**Kick-off memo: full-size walking humanoid robot**

University robotics labs and two visitor centres want a human-sized robot on two legs. They will use it for research, greeting visitors and light bench work. We plan 50 a year. Customers will look after it in their own workshops, with hand tools and ordinary machines.

What it has to do:

- Work in rooms made for people. It stands between 1.5 and 1.9 m tall, is no wider than 600 mm with its arms hanging, and weighs no more than 65 kg.
- Provide 32 driven axes, because the labs' control software addresses exactly these: six in each leg, four in each arm and six in each hand.
- Carry 3 kg in each hand, and walk heel to toe at 1.5 m/s on level floors.
- Run for two hours from one 48 V pack at a mean draw of 240 W. One person changes the pack without tools.
- See the room ahead and the floor just in front of its feet.
- Stop by a button on its body or by radio. Either one takes power off the drives, while the computers keep logging.
- Hang from a gantry by a single hook during tests. Allow for twice its weight.
- Let a technician remove a whole leg with hand tools and no soldering.

It stays on dry indoor floors, so we ask for no water protection.

The build cost aim is 40,000 euro a robot. That includes all tooling, written off over the first year's 50.

Layout, materials, processes and suppliers are open. Please come back with a layout, the loads on the worst joints, and an honest list of what still has to be tested.

# The design

## What the legs have to carry

I design for 55 kg plus 3 kg in each hand: 61 kg, or 598 N. Thigh and shank are 380 and 435 mm.

- **Crouch on two legs, knees at 90°.** The knee stands 286 mm off the line from hip to ankle: 299 N × 0.286 m = 86 N m.
- **Landing on one leg at twice the weight, knee at 45°.** The offset is 155 mm: 1,196 N × 0.155 m = 185 N m.
- **Push-off.** The weight is on the ball of the foot, 150 mm ahead of the ankle: 90 N m.
- **Standing on one leg.** About 50 kg has its middle some 125 mm inboard of the hip: 61 N m in roll.
- **Swing.** If the knee bends 60° and back in 0.4 s, it averages 300°/s and peaks near 470°/s.

The 32 axes leave none for waist, neck or wrists, so these are bolted.

## Where the drives go

| Choice | Taken | Alternative, and why it loses |
|---|---|---|
| Knee | Drive on the knee axis | A drive high in the thigh with a rod on equal cranks. Over 150° of travel its lever falls to cos 75° = 26 % at both ends |
| Ankle | Two small drives in the calf, with rods to the foot | One drive for each axis at the ankle. A small drive peaks at 55 N m and push-off needs 90, so a bigger one would swing at the end of the leg |
| Hip roll | Fork with a second bearing | One output ring alone, which would take the hip's 330 N m as tilt |
| Covers | Printed nylon | Moulding. 53 different covers at an assumed 5,000 euro a tool add 5,300 euro to each robot |

In the fork, the output ring and a 6204 bearing stand 87.5 mm apart. The tilt becomes a couple of 330 / 0.0875 = 3.8 kN.

The hip pitch drives lie back to back in the pelvis, 5.8 mm apart. The shoulder pitch drives reach inward into the chest, which keeps the shoulders narrow.

## Twenty joints from three motors

These axes are driven by twenty hollow modules, each with motor, reducer, output bearing, two encoders and driver board. Three motor sizes serve all twenty, which cuts the list of parts to buy and stock.

| Joint | Reducer | Rated / peak, N m | Needed, N m |
|---|---|---|---|
| Knee, hip pitch | Planetary 81:1 | 110 / 330 | Knee: 86 held, 185 landing. Hip pitch: still to be worked out from the gait |
| Hip roll | Planetary 81:1 | 80 / 175 | 61 held, 2 × 61 = 122 landing |
| Ankle pitch, both drives | Strain wave 80:1 | 42 / 110 | 90 at push-off |
| Shoulder pitch | Strain wave 80:1 | 38 / 70 | 27 |
| Shoulder roll | Strain wave 120:1 | 31 / 69 | 27 |

The shoulder figure is a straight, level arm: 29.4 N × 0.548 m for the load, plus about 11 N m for the arm itself. The arm yaw and elbow have the shoulder roll's gear too. At 120:1 the roll motor could peak at 69 × 120 / 100 = 83 N m, so its driver stops at 69.

Landing shocks hit the hip pitch, hip roll and knee drives hardest, so these get gears with six planets. At 330 N m each planet carries 330 / (6 × 0.034) = 1.6 kN. At 72 % efficiency the motor gives 330 / (81 × 0.72) = 5.7 N m. The reducer is specified for 350 N m.

The hip yaw uses the medium motor and gear in a larger output bearing, because the whole leg hangs on it.

## An ankle worked by two rods

Two 32 mm cranks push and pull the foot 32 mm behind its axis. Moving together they pitch it; opposed, they roll it. At 55 N m a rod carries 55 / 0.032 = 1,720 N. The foot hangs on a steel cross whose four horns are metal stops, 1° beyond the working range. The knee has stops too.

A ribbed aluminium plate runs to the toe and takes push-off. The shoe is only a cover.

## Materials and processes at fifty a year

| Pieces | Material | Process, and what it asks of the shape |
|---|---|---|
| Leg and arm frames, yokes, pelvis block | 7075-T6 | Milled: most inside corners 6.5 mm or more |
| Module housings, waist post | 7075-T6 | Turned, then drilled |
| End shields, cable tubes | 6061-T6 | Turned |
| Torso walls | 6061-T6 | Laser-cut from 6 mm plate |
| Ankle cranks and cross | 42CrMo4 | Milled, blackened |
| Studs, rods | 42CrMo4 | Turned; studs hardened and ground |
| Covers, palms, fingers | PA12 | Powder-printed and painted: 2.6 mm typical cover wall, 0.3 mm play |
| Soles, heel pads | Natural rubber | Moulded in simple two-part tools |
| Camera panes | Acrylic | Laser-cut flat sheet |

Frames carry the limbs' loads, so a broken limb cover can wait for its spare. Until then the robot must keep away from people, because the calf covers also guard the ankle cranks. A customer's mill can also make a spare frame.

The waist post weighs 0.6 kg; in steel it would be 1.7 kg. Both hip pitch drives at their peak bend it with 2 × 330 = 660 N m, which is 28 MPa in its 64 mm neck.

Bought parts include motors, reducers, bearings, finger drives, battery, power unit, computers, cameras, fans and connectors.

## Getting cables through joints that turn

The hip yaw turns 287°, or 5.0 rad. A core of 1.6 mm radius run straight through the 63 mm module would shear by 1.6 × 5.0 / 63 = 13 %. I aim for about 2 %. Every leg and arm joint except the ankle's therefore has a loose coil round its axis; with about 410 mm free at the hip yaw, the shear is about 2 %. Plugs and rubber liners hold the cores between joints.

A leg's main pair is 2 × 4 mm². It passes a screw-locked connector in the hip roll's bore, so the leg unplugs there.

## Power, stopping and sight

The pack slides in from behind, under a door with two thumb screws. A contactor cuts the drive supply; the computers are fed ahead of it. One camera looks level and one 30° down, each through a flat pane.

## Build and service

1. Build and run in each module on the bench.
2. Build up the trunk: pelvis, waist, torso frame, computers, head and most of their covers.
3. Add the hip modules and brackets, then each leg, built aside with its covers, and each arm. Lay the coils before the plugs are latched.
4. Fit the pelvis covers, battery and door. Then zero the joints on the gantry and test the stop circuit.

To remove a leg, take off the hip cap and drum, then release the plug, the trunnion and the roll flange's screws.

## Check against the brief

The blunt edges, yaw stops, third camera and larger pack aren't in the model that follows. They hold up its release, as do the costing, the joints' bench runs, the catch line's drop tests and the maker's word on the shoulder gear. The catch line itself is a separate accessory and isn't drawn.

| Target | Verdict |
|---|---|
| 1.5 to 1.9 m tall | Met: 1,697 mm |
| 600 mm wide | Met: 504 mm over the shoulder caps |
| 65 kg | Met on paper. The design mass is 55 kg; my link-by-link tally is 56.2 kg, to which the larger pack adds about 1 kg. That raises the leg loads above by 4 %, still within the drives' rated torques where held and their peaks where brief. To be weighed |
| 32 axes | Met: 2 × (6 + 4 + 6) = 32 |
| 3 kg a hand | Met ahead: 27 N m, with the shoulder pitch rated at 38. Met on paper for a continuous hold with the arm straight out sideways: that takes 27 N m, where a 100:1 gear would be rated at 26. The 120:1 gear gives 26 × 120 / 100 = 31 N m, a sixth slower; whether the gear itself bears that for long is to be checked with its maker. Grip to be tested |
| 1.5 m/s | To be tested; the knee's 600°/s allows the swing |
| Two hours | Missed: 48 V × 10 Ah / 240 W = 2.0 h empties the pack, with no reserve to crouch on. A third row of cells must add one: 48 V × 15 Ah / 240 W = 3.0 h, for about 1 kg and a taller bay. The GPU module and fans just above must move for it, and their new layout is still to be drawn. Run time to be tested |
| Pack change without tools | Met as drawn: two thumb screws, and a pack of 3.3 kg on a plug that mates as it slides in. The larger pack's bay and door must keep this |
| Sight ahead and down | Ahead: met by layout; images through the panes to be tested. Floor: missed close in. The lowest line of sight is 59° below level, so from 1.57 m up the view starts about 0.8 m beyond the toes. A third camera low on the trunk must cover this strip; where the thighs leave it a view has to be worked out |
| Button and radio stop | Met by circuit; to be tested |
| Gantry, twice the weight | To be proof-loaded. At 57.2 kg each handle arm takes 561 N × 42 mm on a 14 × 12 mm section: 70 MPa, or at most 140 with the hook slid to one side. 6061-T6 yields at about 240 |
| Leg off with hand tools | Met by layout; drawing the trunnion out of its removable retaining compound with a puller is to be tested |
| Dry floors only | Met; vents are open |
| 40,000 euro | Not costed. Printed covers, shared motors and plain milled frames serve it, but bought parts, machining, assembly and tooling must all be priced before release |

Still open:

- There are no brakes. A stopped robot sinks and may fall, so it must crouch or hang before a planned stop. Each robot comes with an overhead catch line, which it must wear near people, standing or walking. The line's absorber must keep the pull on the handle under twice the robot's weight. This ties it to a rail, and the slack has to be found by drop tests. Whether the labs and visitor centres can work under a rail is a question for you.
- Of the leg and arm joints, only knee and ankle have metal stops. An overrun at the hip yaw or arm yaw would wind up its cable coil, so both need metal stops, still to be drawn.
- Coil life, liner grip, motor ratings and encoder fields are calculated only. Bench runs of each joint, over its full range and at rated load, have to prove them first.
- The battery's 120 A for 10 s means 60 A from each cell, or 40 A with the third row, which the supplier must confirm.
- Some covers have edges of about 0.4 mm, and the snap catches on knee discs and wrist covers are small. Blunt edges are missed: those within a hand's reach must be thickened and rounded, and where the 2 mm gaps between links leave room for that has to be worked out cover by cover.

design.py (build123d, millimetres) builds the pieces and their assembly, and ends with product, the parts list, where each made piece names the folder of its shop programs. Its other words: bodies: what moves as one, the first standing still; joins: how the copies of a body hold; joints: a tree, each at 0 in the pose drawn; loops: pins that close a linkage; couples: gears, screws, belts and cables; cables: drawn only; order: each copy with the way it comes from, and how far; show: about six seconds of the product at work; yearly: how many are made in a year; spec: the ratings, loads, sizes and flows of such a product; drives: what moves each axis; tools: tool points with their payload; balances: it walks, flies, swims or balances. Part 1 of 6:

FILE: design.py
"""SE01, a full-size electric biped: 1700 high, 55 kg, 32 driven axes (6 a leg, 4 an arm, 6 a hand).

Each link is drawn about its own joint, standing: x forward, y to the robot's left, z up.
Handed pieces are drawn for the left side and mirrored."""
import math
from bisect import bisect
from collections import defaultdict
from contextlib import contextmanager
from dataclasses import dataclass, replace
from functools import cache
from itertools import accumulate

from build123d import *


# ---------------------------------------------------------------- skeleton
ANKLE_H, SHANK, THIGH = 100, 435, 380  # sole to ankle, ankle to knee, knee to hip pitch axis
HIP_Y, ROLL_DROP = 102, 88  # the hip roll axis, beside and below the middle of the pelvis
KNEE_Z = ROLL_DROP - THIGH  # the knee, below the hip roll axis
WAIST_Z, SHOULDER_Z, HEAD_TOP = 226, 452, 783  # above the hip pitch axis
SHOULDER_Y, UPPER_ARM, FOREARM = 207, 243, 250
HIP_SEAM, ARM_SEAM, FOREARM_SEAM = -68, -85, -54  # the yaw joints, below the roll axes; the seam below the elbow

STRIDE = {
    "left": {"hip pitch": 30, "hip roll": 0, "hip yaw": 0, "knee": 33, "ankle pitch": 3, "ankle roll": 0, "shoulder pitch": -31, "shoulder roll": 15,
             "arm yaw": 0, "elbow": 26, "finger": 10, "thumb swing": 3, "thumb curl": 26},
    "right": {"hip pitch": -24, "hip roll": 1, "hip yaw": 0, "knee": 30, "ankle pitch": -30, "ankle roll": 0, "shoulder pitch": 14, "shoulder roll": 12,
              "arm yaw": 0, "elbow": 34, "finger": 14, "thumb swing": 40, "thumb curl": 10},
}
# They end in the controller, which also keeps the limbs off the trunk and each other; knee and ankle have metal stops just beyond theirs
RANGES = {  # from standing; positive is forward, outward or bending
    "hip pitch": (-70, 110), "hip roll": (-62, 80), "hip yaw": (-81, 206), "knee": (-15, 135), "ankle pitch": (-39, 39), "ankle roll": (-15, 15),
    "shoulder pitch": (-160, 170), "shoulder roll": (-22, 140), "arm yaw": (-150, 150), "elbow": (-15, 131),
    "finger": (0, 90), "thumb swing": (0, 90), "thumb curl": (0, 90),
}

# ---------------------------------------------------------------- fits and threads
SLIP, TIGHT, BEARING_FIT, BOND, PRINT_PLAY = 0.03, 0.02, 0.012, 0.06, 0.3  # on the diameter: pilots, press fits, m5 journals, bonded seats, sintered pieces
PITCH = {2: 0.4, 2.5: 0.45, 3: 0.5, 4: 0.7, 5: 0.8, 6: 1, 8: 1.25, 10: 1.5}
CLEAR = {2: 2.4, 2.5: 2.9, 3: 3.4, 4: 4.5, 5: 5.5, 6: 6.6, 8: 9, 10: 11}  # ISO 273, medium
CAP_HEAD = {2: 3.8, 2.5: 4.5, 3: 5.5, 4: 7, 5: 8.5, 6: 10, 8: 13, 10: 16}  # ISO 4762
BUTTON_HEAD = {3: (5.7, 1.65), 4: (7.6, 2.2), 5: (9.5, 2.75), 6: (10.5, 3.3)}  # ISO 7380
HEX_KEY = {2: 1.5, 2.5: 2, 3: 2.5, 4: 3, 5: 4, 6: 5, 8: 6, 10: 8}
CORNER, ROOT = 6.5, 10.5  # inside corners of milled frames, for cutters of 12 and 20
LEAD_IN = 0.5


# ---------------------------------------------------------------- joint modules
@dataclass(frozen=True)
class Module:
    """A hollow joint module. z is its axis, z = 0 the face of its output flange, and the motor lies below."""
    name: str
    flange_d: float  # reducer and housing flange
    body_d: float  # h7 pilot of the motor housing
    bolt: float  # mounting screws: thread, circle, z of their heads' seat, length; length of the two that keep the reducer on
    bolt_circle: float
    seat: float
    bolt_length: float
    keeper_length: float
    gear_length: float
    flange_t: float
    out_d: float  # output flange: diameter, pilot, thread, circle, length and places of its screws
    pilot_d: float
    out_bolt: float
    out_circle: float
    out_length: float
    out_angles: tuple
    hub_r: float  # the link's hub on it: radius, thickness, grip under the screw heads
    hub_t: float
    grip: float
    spline_d: float
    stator_d: float
    rotor_d: float
    stack: float
    shaft_d: float  # bore of the 67 series rotor bearings, and their outside
    bearing_d: float
    board_d: float
    encoder_d: float  # the rotor's encoder ring
    lead_d: float  # sleeve of the motor's leads
    dowel_length: float  # the dowel through the housing's flange, and its place on the bolt circle
    dowel_angle: float
    drive_pin_r: float  # place of the dowel in the output flange
    plug: tuple = (9.5, 4.5, 5.7)  # the harness plugs, or the pads of a pigtail: length, offset from the middle, height of the harness over the board
    roller: float = 3  # half the diagonal of the output bearing's rollers
    cover_h: float = 6.9
    opening: float = 20  # in the cover
    magnet_t: float = 1.5  # height of the output's encoder ring

    mount = property(lambda m: -m.gear_length - m.flange_t)
    wall = property(lambda m: -m.gear_length - END_WALL)
    stack_top = property(lambda m: m.wall - WINDING - 1)
    stack_end = property(lambda m: m.stack_top - m.stack)
    shield = property(lambda m: m.stack_end - WINDING - 1)
    rear = property(lambda m: m.shield - SHIELD_T)
    board_top = property(lambda m: m.rear - BOARD_T)
    tube_end = property(lambda m: m.board_top - TUBE_OUT)
    length = property(lambda m: m.cover_h - m.board_top)
    journal_d = property(lambda m: m.shaft_d + BEARING_FIT)
    tube_d = property(lambda m: m.shaft_d - 3)
    out_screws = property(lambda m: ring(m.out_circle, m.out_angles))
    board_screws = property(lambda m: ring(m.board_d - 5.4, (60, 180, 300)))
    register = property(lambda m: m.spline_d + 1)  # the reducer's pilot on the housing
    spigot_d = property(lambda m: m.bolt_circle - m.bolt - 4)  # the output bearing's pilot in the ring gear, just inside the screws
    dowel = property(lambda m: ring(m.bolt_circle, [m.dowel_angle])[0])
    dowel_out = property(lambda m: (m.dowel_length - m.flange_t) / 2)
    drive_pin = property(lambda m: (0, -m.drive_pin_r))
    dowel_fit = property(lambda m: m.bolt + DOWEL_PLAY)
    drive_pin_fit = property(lambda m: m.out_bolt + DOWEL_PLAY)
    lead_hole_d = property(lambda m: m.lead_d + 0.5)
    lead_hole = property(lambda m: ring(m.board_d - m.lead_d - 3.5, [LEAD_ANGLE])[0])  # for the motor's leads
    cable_z = property(lambda m: m.board_top - m.plug[2])  # the harness lies at this level behind the board
    inner_plug = property(lambda m: (m.board_d / 2 - 2 - m.plug[0], m.plug[1], m.cable_z))
    outer_plug = property(lambda m: (m.board_d / 2 - 2, -m.plug[1], m.cable_z))
    pads = property(lambda m: (m.board_d / 2 - 3 - m.plug[0] / 2, 0, m.cable_z))
    fan_pads = property(lambda m: (m.board_d / 2 - 4, -7.7, m.cable_z))


END_WALL, WINDING, SHIELD_T, BOARD_T, COVER_WALL, COVER_BOSS, COVER_CORNER = 2.5, 3, 5.5, 1.6, 1.5, 3.7, 2.2
BEARING_W, CROSS_ROLLER_W, PILOT_H, THREAD_DEPTH, TUBE_WALL, TUBE_OUT, AIR_GAP = 4, 11, 2, 9, 1, 2, 0.5
LEAD_ANGLE, SHIELD_RIM, ENCODER_GAP, ENCODER_T = 140, 5, 1.3, 1.2
SPIGOT_T, SPIGOT_ROOM = 1.5, 0.2  # wall of the output bearing's pilot, and the room under its end
LANE, LANE_GAP = 4, 3.6  # a harness passes over a large driver's pigtail: this far off the middle, and above the board
DOWEL_PLAY, DOWEL_SLOT, DRIVE_PIN_L, DRIVE_PIN_OUT = 0.02, 0.6, 10, 4  # dowels have the size of the screws beside them, and slip into the links
MOUNT_ANGLES, KEEPER_ANGLES = (45, 90, 135, 225, 270, 315), (-22, 158)
SIX_SCREWS, TEN_SCREWS = tuple(range(0, 360, 60)), tuple(angle for angle in range(0, 360, 30) if angle % 180 != 90)
SMALL = Module("Small", 70, 56, 3, 63, -5.5, 25, 20, 22, 4, 44, 20, 4, 33, 10, SIX_SCREWS, 23, 7.5, 3, 50, 50, 32, 10, 17, 23, 51, 35, 4, 12, 180, 16.5)
MEDIUM = Module("Medium", 84, 68, 4, 76, -8.5, 30, 20, 24, 5, 56, 26, 5, 43, 12, SIX_SCREWS, 29, 11, 5, 62, 60, 38, 14, 20, 27, 51, 35, 4, 14, 180, 21.5, magnet_t=2.5)
LARGE = Module("Large", 100, 82, 5, 91, -7.5, 35, 25, 28, 5, 70, 32, 6, 55, 12, TEN_SCREWS, 36, 12, 5, 72, 76, 54, 24, 25, 32, 77, 45, 8, 16, 0, 21.5, plug=(10, 2.7, 2.6), cover_h=5, opening=26, magnet_t=3)
# The whole leg hangs on the hip yaw: the medium motor and gear, in a crossed-roller bearing that takes the hip's 330 N m as a tilting moment
YAW = replace(MEDIUM, name="Yaw", flange_d=110, bolt=5, bolt_circle=101, seat=-6, bolt_length=35, keeper_length=25, flange_t=7.5, out_d=80, out_bolt=6, out_circle=64,
              out_angles=(40, 70, 110, 140, 220, 250, 290, 320), hub_r=41, hub_t=12, dowel_length=16, drive_pin_r=32, roller=4)

# Where the output faces lie, and the rings of the links that carry the modules
HIP_FACE, HIP_ROLL_FACE, KNEE_FACE, ANKLE_FACE, SHOULDER_FACE, SHOULDER_ROLL_FACE, ELBOW_FACE = 77.5, -67, 27, 21, 141, -32, 24
ANKLE_DRIVES = {"upper": (-8, -100, 1), "lower": (5, -173, -1)}  # x, z and the side that the crank is on
RING_T = {SMALL: 8, MEDIUM: 10, YAW: 10, LARGE: 12}
UP, FORWARD, BACK, OUTWARD, INWARD, DOWN = (0, 0, 1), (1, 0, 0), (-1, 0, 0), (0, 1, 0), (0, -1, 0), (0, 0, -1)
HIP_PITCH_SEAT = Plane((0, HIP_FACE, 0), UP, OUTWARD)
HIP_ROLL_SEAT, HIP_ROLL_HUB = Plane((HIP_ROLL_FACE, HIP_Y, -ROLL_DROP), UP, BACK), Plane((HIP_ROLL_FACE, 0, 0), UP, BACK)
HIP_YAW_SEAT = Plane((0, 0, HIP_SEAM), FORWARD, UP)
KNEE_SEAT, KNEE_HUB = Plane((0, KNEE_FACE, KNEE_Z), UP, OUTWARD).rotated((0, 15, 0)), Plane((0, KNEE_FACE, 0), FORWARD, OUTWARD)
ANKLE_SEATS = {name: Plane((x, way * ANKLE_FACE, z), (0, 0, -way), (0, way, 0)) for name, (x, z, way) in ANKLE_DRIVES.items()}
SHOULDER_PITCH_SEAT, SHOULDER_PITCH_HUB = Plane((0, SHOULDER_FACE, SHOULDER_Z), DOWN, OUTWARD), Plane((0, SHOULDER_FACE, 0), FORWARD, OUTWARD)
SHOULDER_ROLL_SEAT, SHOULDER_ROLL_HUB = Plane((SHOULDER_ROLL_FACE, SHOULDER_Y, 0), INWARD, BACK), Plane((SHOULDER_ROLL_FACE, 0, 0), UP, BACK)
ARM_YAW_SEAT = Plane((0, 0, ARM_SEAM), FORWARD, UP)
ELBOW_SEAT, ELBOW_HUB = Plane((0, ELBOW_FACE, -UPPER_ARM), UP, OUTWARD).rotated((0, -15, 0)), Plane((0, ELBOW_FACE, 0), FORWARD, OUTWARD)

# ---------------------------------------------------------------- legs
THIGH_HALF, THIGH_RAIL, THIGH_BACK = 18, 47, -6  # frame: half thickness, outside of its rails, back of its neck
SHANK_HALF, SHANK_RAIL, SHANK_FRONT, SHIN = 13, -50, 42, 12  # frame: half thickness, back, front, half depth at the ankle
YOKE_HALF, YOKE_FLARE, YOKE_CHEEK, YOKE_EYE = 29, -30, (40, 51), 24  # hip yoke: half width of its cheeks, x where its base is full width; the front cheek and its eye
SLEEVE_D, SLEEVE_NOTCH, SLEEVE_FLOOR, SLEEVE_END, NOSE_D, NOSE_END = 92, -5, 14, 22, 58, 35  # the hip bracket's cup round the roll motor, and its nose for the second bearing
HIP_BEARING, HIP_BEARING_X = (20, 47, 14), 19.5  # 6204
TRUNNION_FLANGE, TRUNNION_T, TRUNNION_CIRCLE = 44, 5, 32
ARM_YOKE_T, ARM_YOKE_BASE, ARM_YOKE_HEEL = 10, 12, (7, 36)  # shoulder yoke: upright, base, and the bevel that clears the cap
LEG_CABLE, ARM_CABLE, LOOP_CABLE, CORE = 7, 4, 8, 3.2  # diameters of the harnesses, and of one core of 4 mm2
THIN_CORE, PINCH = 1.6, 0.4  # a core of 1 mm2, or the twisted CAN pair; a liner's slot is so much narrower than two cores
NOTCH_W, NOTCH_LINER, ROLL_COIL_X = 22, (8, -49), 11  # the notch in the hip bracket's cup; x and z where its liner starts; the harness, behind the roll module
HIP_WAY, SHOULDER_WAY, LINER, LINER_T = (-59, -35, LEG_CABLE), (-72.5, -54, ARM_CABLE), 2, 6  # slots in the yokes: bottom, top, harness; their rubber liners
KNEE_R, KNEE_OUT, KNEE_IN, DISC_T, BAND_Z = 54, 41.5, -53, 2.5, -249  # knee covers; top of the dark band on the thigh
KNEE_STOP_R, KNEE_OVERRUN = 55.5, 1  # the rim on the thigh frame whose ends stop the shank, and how far past its range
CRANK, CRANK_T, CRANK_BOSS, BALL_D, BALL_W, ROD_END, ROD_THREAD, ROD_D, SPACER, JAM_NUT, BALL_NUT = 32, 5.5, 10.5, 12.7, 9, 30, 10, 9, 1.5, 3, 5.2  # parallel ankle
ROD_END_THREAD, ROD_SETTING, ROD_RELIEF = 14, 2, 2  # depth of a rod end's thread; spare thread and relief behind each jam nut
STUD_D, JOURNAL_D, STUD_HEAD, STUD_RELIEF = 6, 5.98, (9, 3), 1.5  # the studs that carry the rods' balls: seat, journal, head, relief behind the thread
CRANK_EYE, CRANK_EYE_T, CRANK_NOSE = 15, 8.5, 9  # the boss round a stud, and the nose that its ball is clamped on
SLEEVE_SEAT, SLEEVE_COLLAR, BALL_SEAT, BALL_STAND = 10, (14, 1), 7.5, 3.5  # the sleeves in the foot's lug; the face that a ball is clamped on, and its height over the lug
PIN_D, BUSH_D, BUSH_L, BUSH_FLANGE, END_PLAY = 10, 12, 9, 1, 0.1
PIN_SEAT, BUSH_TIGHT, BUSH_PLAY = 9.98, 0.04, 0.05  # reamed for the pins; the bushes' interference, and their play
CROSS_X, CROSS_Y, CROSS_Z, LUG_R, FORK_Y = 12, 16, 10, 9.5, 26  # half sizes of the cross, the foot's lugs and the shank's fork
HORN_X, HORN_Y, HORN_HEEL, HORN_BEVELS = 21, 22, 9, (11, 5)  # half sizes over the cross's horns, and between them under the fork; their bevels, behind (for the rod ends) and in front
HORN_RELIEF, ANKLE_OVERRUN = 7, 1  # where along a link its stop begins, and how far past the range it lies
SOLE_T, FOOT_PLATE_T, HEEL_END, BALL_START, TOE_START, TOE_SPRING, TOE_RADIUS = 8, 4, -6, 8, 150, 10, 40
SOLE_EDGE, WELT_H, WELT_T = 4, 12, 1.2  # the round on the tread's edge; the raised band round the foot of the shoe
FOOT_TOP = SOLE_T + FOOT_PLATE_T - ANKLE_H
PLATE_EDGE = ((-70, 25, 20), (10, 44, 100), (152, 43, 40), (175, 32, 30), (188, 16, 12))  # half of the foot plate, which runs on under the toe
FOOT_RIB_Y, FOOT_RIB_T, FOOT_RIB, TOE_BLOCK = 23, 4, ((-50, 0), (-5, 20), (70, 20), (150, 6)), 150  # its two ribs, as x and height; from here on the toe is solid
FOOT_SCREWS = [(x, y) for x in (-28, 24) for y in (-16, 16)]
SHOE_POSTS = [(x, way * y) for x, y in ((-58, 22), (128, 35)) for way in (-1, 1)]
SOLE_PLAN = ((-81, -39, 34), (-81, 39, 34), (10, 52), (128, 57, 150), (197, 33, 36), (197, -33, 36), (128, -57, 150), (10, -52))

# ---------------------------------------------------------------- trunk
TOWER, PELVIS_TOP, ARCH_R = 34, 122, 68  # half depth and top of the pelvis block; the arches in its shell
POST_D, POST_FLANGE_TOP, POST_NECK_D, POST_TOP, WAIST_BORE, WAIST_CIRCLE = 94, 149, 64, 163, 28, 46
CHEEK_X, CHEEK_Y, BLOCK_Y, FORK_FLOOR, CHEEK_TOP, BLOCK_TOP = 40, 42, 28, 186, 256, 280
DRUM_D, DRUM_DARK_D, DRUM_STEP, DRUM_SEAM, DRUM_END, DRUM_WALL = 112, 104, -56, -92, -133, 3
TORSO_X, TORSO_PLATE_T, DECK_Y, DECK_T, NECK_PLATE_Z, NECK_PLATE_T = 44, 6, 71, 10, 492, 10  # the torso frame
DECK_TOP, NECK_FOOT = BLOCK_TOP + DECK_T, NECK_PLATE_Z + NECK_PLATE_T
SHOULDER_PLATE_Y = SHOULDER_FACE + MEDIUM.mount
BATTERY, BATTERY_PLAY, GUIDE_PLAY = (-74, 38, 60, 104), 0.8, 0.2  # back, front, half width, height; its play in the rear wall, and between the cage's sides
BATTERY_EAR, BATTERY_LEAD, FELT, FELT_GAP, FELT_Y = (8, 7, 40), 2, (60, 10, 3), 2.4, 49  # its stops; the bevel on its nose; the felt strips that press on it
CONTACTS, CONTACTS_Z, FLOAT, PLUG_FRAME = (40, 12, 7.5), 21, 1.5, (74, 21, 5.5)  # the battery plug's nose, its height over the deck, its float each way, its frame
COMPUTER, GPU_MODULE, FAN = (38, 110, 80, 366), (44, 110, 80, 444), (10, 40, 450)  # depth, width, (height,) z
HANDLE_Z, HANDLE_T, HANDLE_HALF, HANDLE_END = 527, 12, 46, -138
HANDLE_FOOT, HANDLE_FOOT_T, HANDLE_GUSSET = 473, 10, -84  # its legs run down the rear wall, inside the shell
RING_R, RING_BORE, RING_Y = 63, 51, 134  # the raised ring round each shoulder
NECK_X, NECK_TOP, NECK_D, NECK_BORE, NECK_PILOT, NECK_FLANGE_D, NECK_CIRCLE, SHELF_T = -5, 640, 38, 20, 24, 60, 50, 5
CAMERA, CAMERA_X, CAMERA_PORT, EYE_Z, BRACKET_T, BRACKET_BACK = (25, 90, 25), 32, 12, 697, 2, NECK_X - 22

# ---------------------------------------------------------------- arms and hands
BRACKET_HALF, HOOD_R, HOOD_FRONT, HOOD_DISC_R = 6, 38, 35, 49
ARM_HALF, ARM_RAIL, ARM_NECK, GROOVE_DEPTH = 12, 37, (-24, 3), 4.5  # upper arm frame
FOREARM_HALF, FOREARM_X, BRIDGE_X, WRIST_Y, WRIST_TOP, TONGUE = 8, 20, 9, 14, -176, (13, 5, 17)
FOREARM_WINDOW, WRIST_WINDOW_Z = (22, 40), -208
FINGER_X = {"index": 25.5, "middle": 8.5, "ring": -8.5, "little": -25.5}
KNUCKLE_Z = {"index": -79, "middle": -80, "ring": -77, "little": -70}
PALM_X, PALM_Y = -4, -3  # the palm's middle
PHALANX, FINGERTIP, FINGER_W, FINGER_R, FORK_W = 34, 30, 15.6, 7.5, 9.6
SERVO_W, SERVO_HEAD, SERVO_NECK, SERVO_TAIL, SERVO_SCREW, KEY_AF = 12, (-4.4, 2.6), 9, 40, 20, 3  # finger drives
DRIVE_PLATE = 9  # steel squares that take the keys' torque into the sintered forks
LINK_R, LINK_ROOT, LINK_TIP, LINK_T, LINK_PIN, FINGER_PIN = 5.5, 105, -145, 1.5, 2, 3  # the crossed link: radius and angles of its two pins
THUMB_AXIS, THUMB_REACH, THUMB_DROP, THUMB_SPLAY = (26, -16, -27), 31, 27, 22
HAND_WAY, HUB_BOX = 7, (9, 22, 10)  # the ways for the finger drives' leads pass their plugs; the hub that takes these, in the wrist's window
PAD_T, FINGER_PAD, PALM_PAD = 2, (0, -5.6, -17, 8, 14), (1, -18.5, -46, 44, 13)  # rubber pads: middle of the seat, width and length

# ---------------------------------------------------------------- skin
WALL, SEAM, GAP, INSET, GLUE = 2.6, 0.5, 2, 1.2, 0.1  # shell wall, seams, gap between moving links, thickness of insets, their glue line


@dataclass(frozen=True)
class Skin:
    """Rows: z, back, front, half width, fullness (2 an ellipse, 4 boxy; front and back if they differ), x of the widest line."""
    rows: tuple
    top: tuple = None  # closes that end over a depth: a "dome", or a barrel about "x" or "y"
    bottom: tuple = None
    facet: float = 0  # how much of the front is planed to a flat panel
    split: float = 0  # x of the seam between its front and rear shell


HEAD = Skin(((560, -40, 80, 38, 2, 6), (596, -56, 86, 53, (2.1, 2), 4), (626, -76, 89, 65, 2.3, 0), (664, -87, 88, 70, 2.3, -2),
             (690, -89, 85, 71, 2.3, -2), (722, -88, 86, 70, 2.3, -2), (HEAD_TOP, -86, 85, 68, 2.3, -2)), top=(54, "dome"), split=14)
NECK = Skin(((NECK_FOOT, -60, 54, 47, 2.3, -5), (535, -55, 47, 43, 2.3, -5), (575, -50, 43, 39, 2.3, -5), (NECK_TOP - 4, -47, 40, 37, 2.3, -5)))
TORSO = Skin(((244, -56, 66, 80, 2.3, 4), (272, -78, 102, 100, 2.3, 6), (300, -92, 114, 112, (2.1, 2.5), 4), (345, -106, 118, 122, (2, 2.6), 0),
              (400, -113, 120, 129, (2, 2.8), 0), (445, -113, 110, 129, (2, 2.8), -2), (485, -106, 84, 122, (2.1, 2.8), -6),
              (518, -95, 48, 102, (2.2, 2.6), -12), (542, -82, 14, 76, 2.3, -18), (557, -70, -8, 50, 2.2, -22)), facet=0.1, split=-28)
PELVIS = Skin(((-59, -72, 68, 56, 2.3, 6), (10, -91, 82, 75, 2.3, 6), (38, -99, 88, 85, 2.3, 6), (66, -101, 90, 90, 2.3, 6),
               (100, -95, 86, 85, 2.3, 6), (122, -86, 77, 75, 2.3, 6), (134, -74, 64, 61, 2.3, 6)), bottom=(32, "y"), facet=0.05, split=-4)
HIP_CAP = Skin(((HIP_SEAM + SEAM, -86, 76, 62, (2.4, 3), 6), (-35, -87, 76, 62, (2.5, 3), 6), (0, -85, 75, 61, (2.7, 3), 6), (68, -83, 73, 59, 2.9, 6)), top=(54, "x"), split=-28)
THIGH_SKIN = Skin(((-310, -34, 67, 54, 3.4, 14), (-280, -38, 71, 56, 3.4, 14), (-240, -46, 75, 57, (2.9, 3.1), 12), (-180, -61, 79, 60, (2.5, 2.8), 8),
                   (-120, -76, 79, 62, (2.4, 2.8), 6), (HIP_SEAM - SEAM, -86, 76, 62, (2.4, 3), 6)), split=THIGH_BACK)
SHANK_SKIN = Skin(((-468, -44, 39, 37, 3.2, -2), (-420, -50, 38, 37, (2.6, 3.8), -2), (-385, -45, 36, 36, (2.4, 3.8), -2), (-320, -47, 37, 39, (2.3, 3.8), -2),
                   (-260, -51, 42, 45, (2.2, 3.5), -2), (-200, -58, 50, 53, (2.2, 3.3), -2), (-145, -70, 53, 57, (2.3, 3.2), -2), (-90, -72, 57, 58, (2.5, 3.2), -2),
                   (-55, -64, 61, 57, (2.6, 3.2), 0), (-25, -54, 58, 54, (2.7, 3.2), 0), (4, -48, 61, 50, (2.7, 3.2), 0)), facet=0.06, split=-SHIN)
SHOE = Skin(((SOLE_T - ANKLE_H, -80, 196, 55, (2.7, 3), 84), (-76, -79, 191, 55, (2.7, 3), 76), (-61, -77, 165, 54, (2.7, 3), 56), (-35, -71, 116, 51, (2.9, 3.2), 24),
             (2, -66, 70, 44, 3.2, 4)))
SHOULDER_CAP = Skin(((ARM_SEAM + SEAM, -45, 45, 43, 2.3, 0), (-45, -50, 51, 45, 2.7, 0), (-14, -52, 52, 45, (3.1, 3.2), 0), (44, -51, 49, 44, (2.8, 3.4), 0)), top=(46, "x"), split=-14)
UPPER_ARM_SKIN = Skin(((-203, -38, 40, 37, 2.3, 0), (-150, -43, 44, 41, 2.2, 0), (ARM_SEAM - SEAM, -45, 45, 43, 2.3, 0)), split=-14)
ELBOW_SKIN = Skin(((FOREARM_SEAM + SEAM / 2, -42, 42, 40, 2.3, 0), (-25, -42, 43, 42, 2.8, 0), (42, -42, 43, 43, 3.2, 0)), top=(42, "y"), split=-BRIDGE_X)
FOREARM_SKIN = Skin(((-198, -31, 32, 28, 2.5, 0), (-160, -35, 35, 32, 2.3, 0), (-110, -40, 40, 38, 2.2, 0), (FOREARM_SEAM - SEAM / 2, -42, 42, 40, 2.3, 0)))
HIP_COWL = Skin(((-62, -50, 26, 46, 3, -12), (-35, -50, 32, 42, 3, -10), (-8, -50, 46, 38, 2.6, -4), (64, -52, 47, 36, 2.4, -4)), top=(62, "dome"))
PALM = Skin(((-74, -36, 36, 14, 5, 0), (-52, -37, 37, 16, 4.5, 0), (-27, -35, 34, 18, 3.6, 0), (0, -23, 24, 17, 2.6, 0)))

# Outlines on the skin, as (x, z) seen from the side; a third number rounds the corner
JAW = ((100, 564), (-100, 630))
VISOR_LINE = ((110, 568), (6, 603), (HEAD.split, 619, 6), (HEAD.split, 703, 6), (-39, 738), (-100, 800), (110, 800))
EYE_X, FACE_X, FACE_STEP = 66.5, 73, 672  # the face is planed to two flats, under the brow and below a step
FACE_FLATS = ((110, 540), (FACE_X, 540), (FACE_X, FACE_STEP), (EYE_X, FACE_STEP + 4), (EYE_X, 719), (110, 729))
CHEEK = ((64, 717), (25, 714, 6), (31, 646, 12), (70, 604), (70, FACE_STEP - 1), (64, FACE_STEP + 3))
TORSO_HEM = ((130, 273), (72, 280, 15), (42, 259, 30), (5, 249, 40), (-35, 262, 40), (-75, 290, 20), (-130, 290), (-130, 200), (130, 200))
CHEST_INSET = ((18, 380, 6), (46, 349, 10), (46, 318, 8), (14, 311, 12), (-21, 339, 20), (-26, 381, 4))
CHEST_RIM, RIM_W, RIM_H = ((44, 312), (14, 305, 16), (-27, 336, 26), (-32, 381)), 7, 1.5  # the rib that runs under and behind each inset
COLLAR_PLAN = ((97, -26, 14), (97, 26, 14), (56, 60, 40), (-10, 71, 60), (-46, 71, 60), (-86, 62), (-86, -62), (-46, -71, 60), (-10, -71, 60), (56, -60, 40))  # (x, y)
# Raised panels on the front of a skin: their height, the depth of their bevels, and rows of z, x and half width along their crest
BREASTPLATE = 5, 34, ((262, 104, 36), (310, 118, 41), (360, 122, 45), (410, 122, 50), (450, 108, 60), (490, 73, 70), (530, 16, 72))
SHIN_RIDGE = 2.5, 14, ((-440, 40, 11), (-385, 38, 11), (-260, 44, 14), (-145, 55, 18), (-50, 63, 22))
KNEE_STEP = 2, 14, ((-306, 68, 26), (-274, 73, 26))
THIGH_RIM = ((26, -224), (3, -182), (-9, -145), (-18, -148), (-4, -188), (19, -228))  # the rib behind each thigh inset
THIGH_HEM = ((100, BAND_Z), (46, BAND_Z, 5), (41, -279, 6), (26, -285, 10), (-3, -254), (-60, -254), (-60, -330), (100, -330))
THIGH_INSET = ((48, -174, 3), (-4, -146, 3), (6, -180, 20), (24, -215, 3))
SHANK_TOP = ((-90, -130), (-62, -95), (-18, -30, 12), (5, -17, 8), (50, -63, 12), (90, -66), (90, 30), (-90, 30))
SHANK_HEM = ((70, -422), (35, -427, 8), (4, -468, 20), (-30, -440, 30), (-70, -408), (-70, -490), (70, -490))
SHOE_MOUTH = ((66, 10), (47, -16, 6), (7, -43, 10), (-30, -29, 30), (-90, -26), (-90, 10))
INSTEP = ((210, -66), (94, -66, 30), (42, -2), (42, 20), (210, 20))
SHOE_INSET = ((31, -42, 3), (66, -75, 2), (8, -69, 4))
ABDOMEN = ((202, 70, 17, 56, 31), (214, 87, 24, 60, 44), (248, 102, 33, 72, 57), (257, 96, 34, 72, 59), (BLOCK_TOP - 1, 92, 36, 70, 62))  # z; x and half width of its face, then of its flanks
PELVIS_PANEL = ((-32, 94, 5), (32, 94, 5), (21, -12, 10), (-21, -12, 10))  # (y, z) of the raised panel on the pelvis
WRIST_COVER = (44, 80, -209, 10)  # width, length, z of its middle, thickness


# ================================================================ sketches and features
CUT, KEEP = Mode.SUBTRACT, Mode.INTERSECT
ON_BASE, HANGING = (Align.CENTER, Align.CENTER, Align.MIN), (Align.CENTER, Align.CENTER, Align.MAX)
FRONT, REAR, FAR = 1, -1, 250


def side(y):
    """A plane for outlines in (x, z); extrusions from it run toward -y."""
    return Plane.XZ.offset(-y)


def front(x):
    """A plane for outlines in (y, z); extrusions from it run toward +x."""
    return Plane.YZ.offset(x)


def level(z):
    return Plane.XY.offset(z)


def ring(circle, angles):
    return [(circle / 2 * math.cos(math.radians(a)), circle / 2 * math.sin(math.radians(a))) for a in angles]


def both(spots):
    """Spots (u, v) and their mirror images in u."""
    return [(way * u, v) for u, v in spots for way in (1, -1)]


def figure(corners, grow=0):
    """A face through corners (u, v) or (u, v, radius), grown outward by grow."""
    points = [c[:2] for c in corners]
    if sum(a[0] * b[1] - a[1] * b[0] for a, b in zip(points, points[1:] + points[:1])) < 0:
        points.reverse()
    face = Face(Wire.make_polygon(points))
    for u, v, radius in (c for c in corners if len(c) == 3):
        face = face.fillet_2d(radius, [face.vertices().sort_by_distance((u, v, 0))[0]])
    return Face(face.outer_wire().offset_2d(grow, Kind.INTERSECTION)) if grow else face


def inside_corners(sketch):
    """The corners of a sketch that a milling cutter leaves round."""
    face = sketch.faces()[0]
    return [v for v in face.vertices() if sum(face.is_inside(Vector(v) + Vector(*step)) for step in ring(0.2, range(2, 360, 10))) > 19]


def prism(plane, corners, amount, grow=0):
    return Solid.extrude(plane * figure(corners, grow), plane.z_dir * amount)


def across(corners, grow=0):
    """An outline in (x, z), run right through the robot from side to side."""
    return prism(side(FAR), corners, 2 * FAR, grow)


def block(x, y, z):
    return Solid.make_box(x[1] - x[0], y[1] - y[0], z[1] - z[0], Plane((x[0], y[0], z[0])))


def rod(start, way, d, length):
    return Solid.make_cylinder(d / 2, length, Plane(start, z_dir=way))


def turned(profile, mode=Mode.ADD, plane=Plane.XY):
    """Revolves a profile of (radius, z) about the plane's z."""
    revolve(plane * Plane.XZ * figure(profile), Axis(plane.origin, plane.z_dir), mode=mode)


def drill(plane, spots, d, depth):
    """Holes into the work, from a plane whose z points out of it."""
    with Locations(plane), Locations(*spots):
        Cylinder(d / 2, depth, align=HANGING, mode=CUT)


def tap(plane, spots, thread, depth):
    """Blind tapped holes: the thread to depth, and the tap drill two pitches further."""
    drill(plane, spots, thread, depth)
    drill(plane, spots, round(thread - PITCH[thread], 1), depth + 2 * PITCH[thread])


def counterbore(plane, spots, thread, depth, grip):
    drill(plane, spots, CLEAR[thread], depth)
    drill(plane, spots, math.ceil(2 * CAP_HEAD[thread] + 1.5) / 2, depth - grip)


def lead_in(plane, d):
    """The chamfer at the mouth of a bore."""
    with Locations(plane):
        Cone(d / 2 - LEAD_IN, d / 2 + LEAD_IN, 2 * LEAD_IN, align=HANGING, mode=CUT)


def hub(m, seat, thickness=None):
    """H7 pilot bore, dowel hole and counterbored holes where a link sits on a module's output flange."""
    thickness = thickness or m.hub_t
    drill(seat.offset(thickness), [(0, 0)], m.pilot_d, thickness)
    drill(seat.offset(DRIVE_PIN_OUT + 1.5), [m.drive_pin], m.drive_pin_fit, DRIVE_PIN_OUT + 1.5)
    counterbore(seat.offset(thickness), m.out_screws, m.out_bolt, thickness, m.grip)


def dowel_hole(m, face):
    drill(face, [m.dowel], m.dowel_fit, math.ceil(m.dowel_out + 1.5))


def socket(m, seat, depth=None, thickness=None):
    """H7 bore, dowel hole and tapped holes where a link's ring carries a module."""
    drill(seat.offset(m.mount), [(0, 0)], m.body_d, depth or thickness or RING_T[m])
    lead_in(seat.offset(m.mount), m.body_d)
    dowel_hole(m, seat.offset(m.mount))
    drill(seat.offset(m.mount), ring(m.bolt_circle, MOUNT_ANGLES), m.bolt, thickness or RING_T[m])


HOOK_T, HOOK_PLAY, BARB, HOOK_NOSE = 1.6, 0.2, 0.7, 3  # snap hooks on the covers that show no screw


def hook(edge, way, root, catch, t=HOOK_T):
    """A snap hook's profile: its arm runs down from root along a wall at edge, and its barb points way, under catch. It lets go at 45 degrees."""
    steps = ((-HOOK_PLAY - t, root), (-HOOK_PLAY, root), (-HOOK_PLAY, catch + HOOK_PLAY - 0.1), (BARB, catch - BARB - 0.1), (-0.5, catch - HOOK_NOSE), (-HOOK_PLAY - t, catch - HOOK_NOSE))
    return [(edge + way * out, z) for out, z in steps]


def arcs(profile, angles, span):
    """A profile of (radius, z), revolved through span degrees at each angle."""
    for angle in angles:
        revolve(Rot(0, 0, angle - span / 2) * (Plane.XZ * figure(profile)), Axis.Z, span)


def facing(way, origin):
    """A plane at origin whose z is way; spots on it are (y, z) when it faces forward or back, and (x, z) when it faces sideways, up to their sign."""
    return Plane(origin, Vector(UP).cross(Vector(way)), way)


def right_hand(piece):
    with BuildPart() as twin:
        add(mirror(piece, Plane.XZ, mode=Mode.PRIVATE))
    return twin.part


# ================================================================ lofted skins
def outline(z, back, front, half, n_front, n_back, mid, facet):
    """One level of a skin: two splines that meet at its widest line."""
    edges, count = [], 16 if facet else 12
    for depth, power, planed in ((front - mid, n_front, facet), (back - mid, n_back, 0)):
        fine = []
        for k in range(401):
            t = k * math.pi / 400
            rise = math.sin(t) ** (2 / power) * (1 + planed) if 0 < k < 400 else 0
            rise /= (1 + rise ** 40) ** (1 / 40) if planed else 1
            fine.append(Vector(mid + depth * rise, half * math.copysign(abs(math.cos(t)) ** (2 / power), math.cos(t)), z))
        run = [0, *accumulate((b - a).length for a, b in zip(fine, fine[1:]))]
        spots = [(bisect(run, s := run[-1] * k / count) - 1, s) for k in range(1, count)]
        points = [fine[0], *(fine[i] + (fine[i + 1] - fine[i]) * ((s - run[i]) / (run[i + 1] - run[i])) for i, s in spots), fine[-1]]
        ways = [Vector(math.copysign(run[-1] / count, way * depth), 0, 0) for way in (1, -1)]
        edges.append(Edge.make_spline(points, ways, parameters=list(range(count + 1)), scale=False))
    return Wire(edges)


def closing(row, depth, how):
    """Rows that close an end over a depth, from the tip inward."""
    z, back, front, half, n_front, n_back, mid = row
    for f in (0.15, 0.3, 0.45, 0.6, 0.75, 0.87, 0.95, 1):
        slow = 1 - (1 - f) ** 1.5 * 0.55
        along, across = {"dome": (f, f), "x": (slow, f), "y": (f, slow)}[how]
        yield z + depth * (1 - math.sqrt(1 - f * f)), mid + (back - mid) * along, mid + (front - mid) * along, half * across, n_front, n_back, mid


def levels(skin, inset):
    """The skin's rows at even steps, moved inward by inset, on curves that never overshoot the given rows."""
    rows = [(*r[:4], *(r[4] if isinstance(r[4], tuple) else (r[4], r[4])), r[5]) for r in skin.rows]
    near = [(rows[max(k - 1, 0)], rows[min(k + 1, len(rows) - 1)]) for k in range(len(rows))]
    rows = [(r[0], *(r[i] + way * inset * math.hypot(1, (b[i] - a[i]) / (b[0] - a[0])) for i, way in ((1, 1), (2, -1), (3, -1))), *r[4:]) for r, (a, b) in zip(rows, near)]
    for way, end in ((1, skin.bottom), (-1, skin.top)):
        first, *rest = rows[::way]
        first = (first[0] + way * (inset if end else -abs(inset) / 4), *first[1:])
        rows = ([*closing(first, way * (end[0] - inset), end[1])] + rest if end else [first] + rest)[::way]
    steps = [math.hypot(b[0] - a[0], max(abs(v - u) for u, v in zip(a[1:4], b[1:4]))) for a, b in zip(rows, rows[1:])]
    rates = [[(v - u) / h for u, v in zip(a, b)] for a, b, h in zip(rows, rows[1:], steps)]
    slopes = [rates[0], *([2 * p * q / (p + q) if p * q > 0 else 0 for p, q in zip(a, b)] for a, b in zip(rates, rates[1:])), rates[-1]]
    count = 2 * len(rows)
    for i in range(count):
        s, k = i * sum(steps) / (count - 1), 0
        while k < len(steps) - 1 and s > steps[k]:
            s, k = s - steps[k], k + 1
        t, h = s / steps[k], steps[k]
        yield [(1 + 2 * t) * (1 - t) ** 2 * a + t * (1 - t) ** 2 * h * p + t * t * (3 - 2 * t) * b + t * t * (t - 1) * h * q
               for a, b, p, q in zip(rows[k], rows[k + 1], slopes[k], slopes[k + 1])]


@cache
def form(skin, inset=0):
    """The solid inside a skin; with inset, the room inside its wall, which runs past an open end."""
    return Solid.make_loft([outline(*row, skin.facet) for row in levels(skin, inset)])


def flank(skin, x, z):
    """Half the width of a skin at x and z."""
    rows = list(levels(skin, 0))
    k = min(max(bisect([r[0] for r in rows], z), 1), len(rows) - 1)
    t = (z - rows[k - 1][0]) / (rows[k][0] - rows[k - 1][0])
    _, back, nose, half, n_front, n_back, mid = (a + (b - a) * t for a, b in zip(rows[k - 1], rows[k]))
    depth, power = (nose - mid, n_front) if x > mid else (back - mid, n_back)
    return half * (1 - ((x - mid) / depth) ** power) ** (1 / power)


# Two shells close on bosses along their seam, and the rear one is screwed to the link's frame; all screws go in from behind
SEAM_BOSS, SEAM_IN, SEAM_GRIP, FRAME_BOSS, FRAME_GRIP = 7.6, 5, 2.5, 10, 3
TAPPING_PILOT, TAPPING_CLEAR, TAPPING_WELL, TAPPING_DEPTH, BUTTON_WELL = 1.7, 2.6, 4.8, 9, 6.4


def seam_spots(skin, heights, ways=(1, -1)):
    return [(skin.split, way * round(flank(skin, skin.split, z) - SEAM_IN, 1), z) for z in heights for way in ways]


def bosses(seam=(), frame=()):
    return [*(rod((x + TAPPING_DEPTH + 2, y, z), BACK, SEAM_BOSS, FAR) for x, y, z in seam), *(rod(spot, BACK, FRAME_BOSS, FAR) for spot in frame)]


def screw_ways(seam=(), frame=()):
    ways = [rod((x + TAPPING_DEPTH, y, z), BACK, TAPPING_PILOT, TAPPING_DEPTH).fuse(rod((x, y, z), BACK, TAPPING_CLEAR, SEAM_GRIP), rod((x - SEAM_GRIP, y, z), BACK, TAPPING_WELL, FAR))
            for x, y, z in seam]
    return ways + [rod((x + 1, y, z), BACK, CLEAR[3], FRAME_GRIP + 1).fuse(rod((x - FRAME_GRIP, y, z), BACK, BUTTON_WELL, FAR)) for x, y, z in frame]


def hollow(skin, *kept, wall=WALL):
    """The room inside a shell, less the bosses and ribs that stay."""
    return form(skin, wall).cut(*kept) if kept else form(skin, wall)


def half(whole, skin, way):
    """The FRONT or REAR shell."""
    with BuildPart() as shell:
        add(whole)
        add(block(sorted((skin.split, way * FAR)), (-FAR, FAR), (-4 * FAR, 4 * FAR)), mode=KEEP)
    return shell.part

def raised(skin, panel, inset=0):
    """A raised panel with bevelled edges; with inset, the room behind it."""
    rise, depth, rows = panel
    bevels = [level(z) * figure([(x + along, way * (crest - 1.3 * inset - 0.7 * along)) for along, way in ((depth - 8, 1), (-depth, 1), (-depth, -1), (depth - 8, -1))]) for z, x, crest in rows]
    bevels[-1] = Pos(1.5 * inset, 0, -inset) * bevels[-1]
    return Solid.make_loft([face.outer_wire() for face in bevels]) & Pos(rise, 0, 0) * form(skin, inset)


def recess(skin, patch):
    return patch.cut(form(skin, INSET + GLUE))


def inset(skin, patch, *cuts):
    """A thin panel that is bonded flush into the recess of a shell."""
    with BuildPart() as panel:
        add(patch)
        add(form(skin), mode=KEEP)
        add([form(skin, INSET), *cuts], mode=CUT)
    return panel.part


# ================================================================ standard parts
def make_screw(name):
    """ISO 4762 cap screws, ISO 7380 button heads and pan-head tapping screws; the head bears on z = 0."""
    standard, size = name.split()
    d, length = map(float, size.lstrip("M").split("x"))
    head, high = BUTTON_HEAD[d] if standard == "ISO7380" else (CAP_HEAD[d], d) if standard == "ISO4762" else (1.9 * d, 0.83 * d)
    tip, crown = (0.8 * d, 0.4 * d) if standard == "TAPPING" else (0.12 * d, 0.12 * d), 0.1 * d if standard == "ISO4762" else 0.55 * high
    with BuildPart() as screw:
        turned([(0, -length), (d / 2 - tip[1], -length), (d / 2, tip[0] - length), (d / 2, 0), (head / 2, 0), (head / 2, high - crown), (head / 2 - crown, high), (0, high)])
        with BuildSketch(level(high)):
            RegularPolygon(HEX_KEY[d] / 2 if standard == "ISO4762" else 0.3 * d, 6, major_radius=False)
        extrude(amount=-0.55 * high, mode=CUT)
    return screw.part


def make_dowel(d, length):
    """ISO 2338 and ISO 8734."""
    with BuildPart() as dowel:
        Cylinder(d / 2, length, align=ON_BASE)
        chamfer(dowel.edges().filter_by(GeomType.CIRCLE), 0.1 * d)
    return dowel.part


def make_nut(height):
    """M6: ISO 4032, or the thin ISO 4035."""
    with BuildPart() as nut:
        with BuildSketch():
            RegularPolygon(5, 6, major_radius=False)
            Circle(3, mode=CUT)
        extrude(amount=height)
        turned([(0, 0), (5, 0), (6, 0.8), (6, height - 0.8), (5, height), (0, height)], KEEP)
    return nut.part


def make_ring(bore, outside, top, height):
    with BuildPart() as washer:
        with BuildSketch(level(top)):
            Circle(outside / 2)
            Circle(bore / 2, mode=CUT)
        extrude(amount=-height)
    return washer.part


# ================================================================ joint modules
def make_housing(m):
    flange, body, pilot, stator = m.flange_d / 2, (m.body_d - SLIP) / 2, (m.register - SLIP) / 2, m.stator_d / 2
    top, seat, lip = END_WALL - m.gear_length, (m.bearing_d + SLIP) / 2, m.bearing_d / 2 - 1
    with BuildPart() as housing:
        turned([(lip, top), (pilot - LEAD_IN, top), (pilot, top - LEAD_IN), (pilot, -m.gear_length), (flange, -m.gear_length), (flange, m.mount),
                (body, m.mount), (body, m.rear + LEAD_IN), (body - LEAD_IN, m.rear),
                (stator + 0.5 + LEAD_IN, m.rear), (stator + 0.5, m.rear + LEAD_IN), (stator + 0.5, m.shield),  # seat of the end shield
                (stator, m.shield), (stator, m.stack_top), (stator - 1, m.stack_top), (stator - 1, m.wall),  # seat of the stator
                (seat + LEAD_IN, m.wall), (seat, m.wall + LEAD_IN), (seat, m.wall + BEARING_W), (lip, m.wall + BEARING_W)])
        drill(level(-m.gear_length), ring(m.bolt_circle, MOUNT_ANGLES), CLEAR[m.bolt], m.flange_t)
        drill(level(-m.gear_length), ring(m.bolt_circle, KEEPER_ANGLES), m.bolt, m.flange_t)
        drill(level(-m.gear_length), [m.dowel], m.bolt - TIGHT, m.flange_t)
    return housing.part


def make_end_shield(m):
    rim, boss, seat, floor = (m.stator_d + 1 - SLIP) / 2, m.bearing_d / 2 + 2.5, (m.bearing_d + SLIP) / 2, m.shield - END_WALL
    top, lip = m.stack_end - 1, m.stack_end - 1 - BEARING_W - 0.6
    with BuildPart() as shield:
        turned([(seat + LEAD_IN, top), (boss, top), (boss, m.shield), (rim - LEAD_IN, m.shield), (rim, m.shield - LEAD_IN), (rim, m.rear),
                (m.board_d / 2 - SHIELD_RIM, m.rear), (m.board_d / 2 - SHIELD_RIM, floor), (seat - 1, floor), (seat - 1, lip), (seat, lip), (seat, top - LEAD_IN)])
        drill(level(m.shield), m.board_screws, 2.5, SHIELD_T)
        drill(level(m.shield), [m.lead_hole], m.lead_hole_d, SHIELD_T)
    return shield.part


def make_rotor_shaft(m):
    journal, seat, bore = m.journal_d / 2, m.shaft_d / 2 + 1.2, m.tube_d / 2 + 0.25
    top, end = -CROSS_ROLLER_W - 2, m.rear + ENCODER_GAP
    with BuildPart() as shaft:
        turned([(bore, top), (journal - 0.3, top), (journal, top - 0.3), (journal, m.wall), (seat, m.wall), (seat, m.stack_top + 2), (seat + 1.3, m.stack_top + 2),
                (seat + 1.3, m.stack_top), (seat, m.stack_top), (seat, m.stack_end - 1), (journal, m.stack_end - 1), (journal, end + 0.3), (journal - 0.3, end), (bore, end)])
    return shaft.part


def make_cable_tube(m):
    """Both mouths are flared and tumbled, for the harness that bends over them."""
    outside, bore, end = (m.tube_d - BOND) / 2, m.tube_d / 2 - TUBE_WALL, m.tube_end
    with BuildPart() as tube:
        turned([(bore + 1, PILOT_H), (outside + 1, PILOT_H), (outside + 1, 0), (outside, 0), (outside, end), (bore + 0.6, end), (bore + 0.2, end + 0.4), (bore, end + 1.2),
                (bore, PILOT_H - 1.8), (bore + 0.3, PILOT_H - 0.7)])
    return tube.part


def make_stator(m):
    back, bore = (m.stator_d - BOND) / 2, m.rotor_d / 2 + AIR_GAP
    with BuildPart() as stator:
        turned([(bore, m.stack_top), (bore + 1, m.stack_top), (bore + 2, m.stack_top + WINDING), (back - 2.5, m.stack_top + WINDING), (back - 1.5, m.stack_top),
                (back, m.stack_top), (back, m.stack_end), (back - 1.5, m.stack_end), (back - 2.5, m.stack_end - WINDING), (bore + 2, m.stack_end - WINDING),
                (bore + 1, m.stack_end), (bore, m.stack_end)])
    return stator.part


def make_rotor(m):
    return make_ring(m.shaft_d + 2.4 + BOND, m.rotor_d, m.stack_top, m.stack)


def make_bearing_ring(m, inner):
    section = (m.bearing_d - m.shaft_d) / 2
    return make_ring(m.shaft_d, m.shaft_d + 0.9 * section, BEARING_W, BEARING_W) if inner else make_ring(m.shaft_d + section, m.bearing_d, BEARING_W, BEARING_W)


def make_wave_spring(m):
    return make_ring(m.bearing_d - 2.6, m.bearing_d - 0.3, m.stack_end - 1 - BEARING_W, 0.6)


def make_motor_magnet(m):
    """Two nonius tracks with poles 1.5 or 2 wide, whose field dies out long before the output's sensor on the far side of the board.
    The hub of their steel carrier is bonded home against the rear bearing's inner ring, which sets it square and 0.4 from its sensor."""
    bore, hub_r, tracks, bearing_face = (m.journal_d + SLIP) / 2, m.shaft_d / 2 + 1.2, m.rear + ENCODER_GAP, m.stack_end - 1 - BEARING_W
    with BuildPart() as encoder:
        turned([(bore, tracks), (m.encoder_d / 2, tracks), (m.encoder_d / 2, tracks + ENCODER_T), (hub_r, tracks + ENCODER_T), (hub_r, bearing_face), (bore, bearing_face)])
    return encoder.part


def make_output_magnet(m):
    """Bonded flush with the tube's end, and read from the side. The thin rings are higher, and reach into the board's bore.
    The large ring has four poles, whose field dies away before the sensor of the other hip; the rotor's encoder tells its two half turns apart."""
    return make_ring(m.tube_d, board_size(m).tube_d + 3, m.tube_end + m.magnet_t, m.magnet_t)


def make_roller_outer_ring(m):
    race, nose, mid = m.out_d / 2 + 0.05, (m.bolt_circle - CAP_HEAD[m.bolt] - 0.5) / 2, -6
    spigot, inside, end = (m.spigot_d - SLIP) / 2, m.spigot_d / 2 - SPIGOT_T, -CROSS_ROLLER_W - PILOT_H
    with BuildPart() as outer:
        turned([(race, -1), (nose, -1), (nose, m.seat), (m.flange_d / 2, m.seat), (m.flange_d / 2, -CROSS_ROLLER_W),
                (spigot, -CROSS_ROLLER_W), (spigot, end + LEAD_IN), (spigot - LEAD_IN, end), (inside, end), (inside, -CROSS_ROLLER_W),  # centres the ring gear
                (race, -CROSS_ROLLER_W), (race, mid - m.roller), (race + m.roller, mid), (race, mid + m.roller)])
        drill(level(m.seat), ring(m.bolt_circle, MOUNT_ANGLES + KEEPER_ANGLES), CLEAR[m.bolt], CROSS_ROLLER_W)
    return outer.part


def make_output_flange(m):
    race, pilot, bore, mid = m.out_d / 2, (m.pilot_d - SLIP) / 2, m.tube_d / 2, -6
    with BuildPart() as flange:
        turned([(bore + 1.1, PILOT_H), (pilot - LEAD_IN, PILOT_H), (pilot, PILOT_H - LEAD_IN), (pilot, 0), (race, 0), (race, mid + m.roller), (race + m.roller, mid), (race, mid - m.roller),
                (race, -CROSS_ROLLER_W), (bore, -CROSS_ROLLER_W), (bore, 0), (bore + 1.1, 0)])
        drill(level(0), m.out_screws, m.out_bolt, THREAD_DEPTH)
        drill(level(0), [m.drive_pin], m.out_bolt - TIGHT, DRIVE_PIN_L - DRIVE_PIN_OUT)
    return flange.part


# The planetary reducer is a Wolfrom train of module 1: a sun of 30 teeth, six stepped planets of 21 and 19, a fixed ring of 72 and a profile-shifted output ring of 68, each ring 7 wide.
# That gives (1 + 72 / 30) / (1 - 72 x 19 / (68 x 21)) = 81:1, and 1.6 kN on each planet at 330 N m.
# At 72 % efficiency the motor gives 1.9 N m for the rated 110 and 5.7 N m for the peak: 17 and 51 kPa of shear on its rotor of 54 x 24, and 8100 rpm at the knee's top speed.
SUN_D, PLANETS, OUTPUT_RING, RING_W = 30, 6, (69, 78), 7


def make_ring_gear(m, planetary=False):
    """The circular spline, or the planetary reducer's fixed ring, with the groove for its O-ring."""
    teeth, pilot, top, foot = m.spline_d / 2 + 0.1, m.register / 2, -CROSS_ROLLER_W, -m.gear_length
    relief, floor = (OUTPUT_RING[1] / 2 + 0.6, top - RING_W - 0.3) if planetary else (max(m.out_d / 2, teeth) + 1.5, top - 3)
    step = foot + END_WALL + 0.2
    with BuildPart() as gear:
        turned([(relief, top), (m.flange_d / 2, top), (m.flange_d / 2, foot), (pilot + 2.8, foot), (pilot + 2.8, foot + 0.8), (pilot + 1.2, foot + 0.8), (pilot + 1.2, foot),
                (pilot, foot), (pilot, step), (teeth, step), (teeth, floor), (relief, floor)])
        drill(level(top), [(0, 0)], m.spigot_d, PILOT_H + SPIGOT_ROOM)
        lead_in(level(top), m.spigot_d)
        drill(level(top), ring(m.bolt_circle, MOUNT_ANGLES + KEEPER_ANGLES), CLEAR[m.bolt], m.gear_length)
        with BuildSketch(level(top)), Locations(m.dowel):  # the pilot centres the ring; the dowel only clocks it, in a radial slot
            SlotCenterToCenter(DOWEL_SLOT, m.dowel_fit, rotation=m.dowel_angle)
        extrude(amount=-m.gear_length, mode=CUT)
    return gear.part


def make_o_ring(m):
    with BuildPart() as seal:
        Torus(m.register / 2 + 2, 0.5)
    return seal.part


def make_flexspline(m):
    cup, top, end = m.spline_d / 2, -CROSS_ROLLER_W, 3 - m.gear_length
    with BuildPart() as spline:
        turned([(m.tube_d / 2 + 0.5, top), (cup - 6, top), (cup - 6, top - 0.6), (cup, top - 0.6), (cup, end), (cup - 0.7, end), (cup - 0.7, top - 1.3), (m.tube_d / 2 + 0.5, top - 1.3)])
    return spline.part


def input_hub(m):
    """The foot of the reducer's input, which is pressed home against the front bearing's inner ring."""
    bore, end, bearing_top = (m.shaft_d - TIGHT) / 2, 3 - m.gear_length, m.wall + BEARING_W
    return [(bore + 1.3, end), (bore + 1.3, bearing_top), (bore, bearing_top)]


def make_wave_generator(m):
    bore, race, top, end = (m.shaft_d - TIGHT) / 2, m.spline_d / 2 - 0.8, -CROSS_ROLLER_W - 2, 3 - m.gear_length
    with BuildPart() as generator:
        turned([(bore, top), (bore + 3, top), (bore + 3, end + 3), (race - 6, end + 3), (race - 6, top - 1), (race, top - 1), (race, end), *input_hub(m)])
    return generator.part


def make_sun_gear(m):
    top = -CROSS_ROLLER_W - RING_W
    with BuildPart() as sun:
        turned([((m.shaft_d - TIGHT) / 2, top), (SUN_D / 2, top), (SUN_D / 2, 3 - m.gear_length), *input_hub(m)])
    return sun.part


def make_planet_carrier(m):
    orbit, top = (SUN_D + m.spline_d) / 4, -CROSS_ROLLER_W
    with BuildPart() as carrier:
        add([make_ring(m.shaft_d + 1, m.out_d - 1, top, 0.8), make_ring(OUTPUT_RING[0] - 1, OUTPUT_RING[1], top - 0.3, RING_W - 0.3)])
        for z, r in ((top, OUTPUT_RING[0] / 2 - orbit), (top - RING_W, orbit - SUN_D / 2 - 0.1)):
            with BuildSketch(level(z)), PolarLocations(orbit, PLANETS):
                Circle(r)
            extrude(amount=-RING_W)
    return carrier.part


def make_driver_board(m):
    with BuildPart() as board:
        add(make_ring(board_bore(m), m.board_d, BOARD_T, BOARD_T))
        drill(level(BOARD_T), m.board_screws, 2.7, BOARD_T)
        with BuildSketch(), PolarLocations(m.board_d / 2, 1, -LEAD_ANGLE):  # the motor's leads come up through this notch
            SlotCenterToCenter(m.lead_d + 3.5, m.lead_hole_d)
        extrude(amount=BOARD_T, mode=CUT)
    return board.part


def board_size(m):
    """The small and the medium module share their board, and so the outside of their output encoder rings."""
    return LARGE if m is LARGE else MEDIUM


def board_bore(m):
    """The board comes off over the output's encoder ring."""
    return board_size(m).tube_d + 3.6


def make_module_cover(m):
    """Clamps the board on the end shield with three bosses; the harness leaves through the opening, which also shows the plugs."""
    outside, end, rim = m.body_d / 2 - 0.2, -m.length, m.rear - PRINT_PLAY
    with BuildPart() as cover:
        with BuildSketch(level(end)):
            Circle(outside)
        extrude(amount=rim - end)
        drill(level(rim), [(0, 0)], 2 * (outside - COVER_WALL), rim - m.board_top)
        with BuildSketch(level(m.board_top)):
            Circle(outside - COVER_WALL - COVER_CORNER)
            with Locations(*m.board_screws):
                Circle(COVER_BOSS + COVER_CORNER, mode=CUT)
            offset(amount=COVER_CORNER)
        extrude(amount=COVER_WALL - m.cover_h, mode=CUT)
        with BuildSketch(level(end)):
            Circle(m.tube_d / 2 + 3)
            Rectangle(m.body_d, m.opening, align=(Align.MIN, Align.CENTER))
        extrude(amount=m.cover_h - 1, mode=CUT)
        drill(level(m.board_top), m.board_screws, CLEAR[2.5], m.cover_h)
        drill(level(m.board_top - 3.4), m.board_screws, 5, m.cover_h)
    return cover.part


# ================================================================ hips and legs
PELVIS_SCREWS = [(-TOWER, y, 65) for y in (-28, 28)]
IMU_Z, IMU_SCREWS = 86, both([(17, 0)])
PLUG_WINDOW = (40, 14, 72)  # width, bottom, top
TRUNNION_SCREWS = ring(TRUNNION_CIRCLE, range(45, 360, 90))
HIP_GROOVE = -38  # x where the yoke's slot ends and its groove begins
COWL_SCREWS = DRUM_SCREWS = ring(60, (90, 270))
HIP_CAP_SCREWS = [(HIP_ROLL_FACE - LARGE.hub_t, y, -60) for y in (-14, 14)]
THIGH_SCREWS = [(-THIGH_RAIL, 0, -122), (THIGH_BACK, 0, -214)]
SHANK_SCREWS = [(SHANK_RAIL, 0, -134), (-SHIN, 0, -368)]
KNEE_CUP_SCREWS, CUP_BORE_R, CUP_COLLAR, HUB_STEP = ring(LARGE.bolt_circle, (-20, 180)), 45.5, 9, 3  # the knee discs snap under the collar and the step
KNEECAP_R, KNEECAP_Z, KNEECAP_SCREWS = KNEE_R + GAP + 3.2, -75, both([(6, 0)])
KNEE_BRIDGE = [(-20, -30), (-20, -84), (SHANK_FRONT, -84), (SHANK_FRONT, -30)]  # from the shank's hub across to its middle
# A leg's junction sits on the back of the pelvis block, its fuse block on the inner side of the thigh frame; their plugs point down, but the hip yaw's points up
POWER_PLUG, EAR = (20, 10, 14), 4  # a keyed plug with two contacts of 5 and a CAN pair: width, thickness, length outside its socket; what the screws clamp
JUNCTION, JUNCTION_SEAT, JUNCTION_SCREWS, JUNCTION_PLUGS = (22, 18, 24), facing(BACK, (-TOWER, 13, 104)), both([(6, 13)]), (6, 18)
FUSE_BLOCK, FUSE_SEAT, FUSE_SCREWS = (40, 34, 16), facing(INWARD, (17, -THIGH_HALF, -191)), both([(15, -11)])
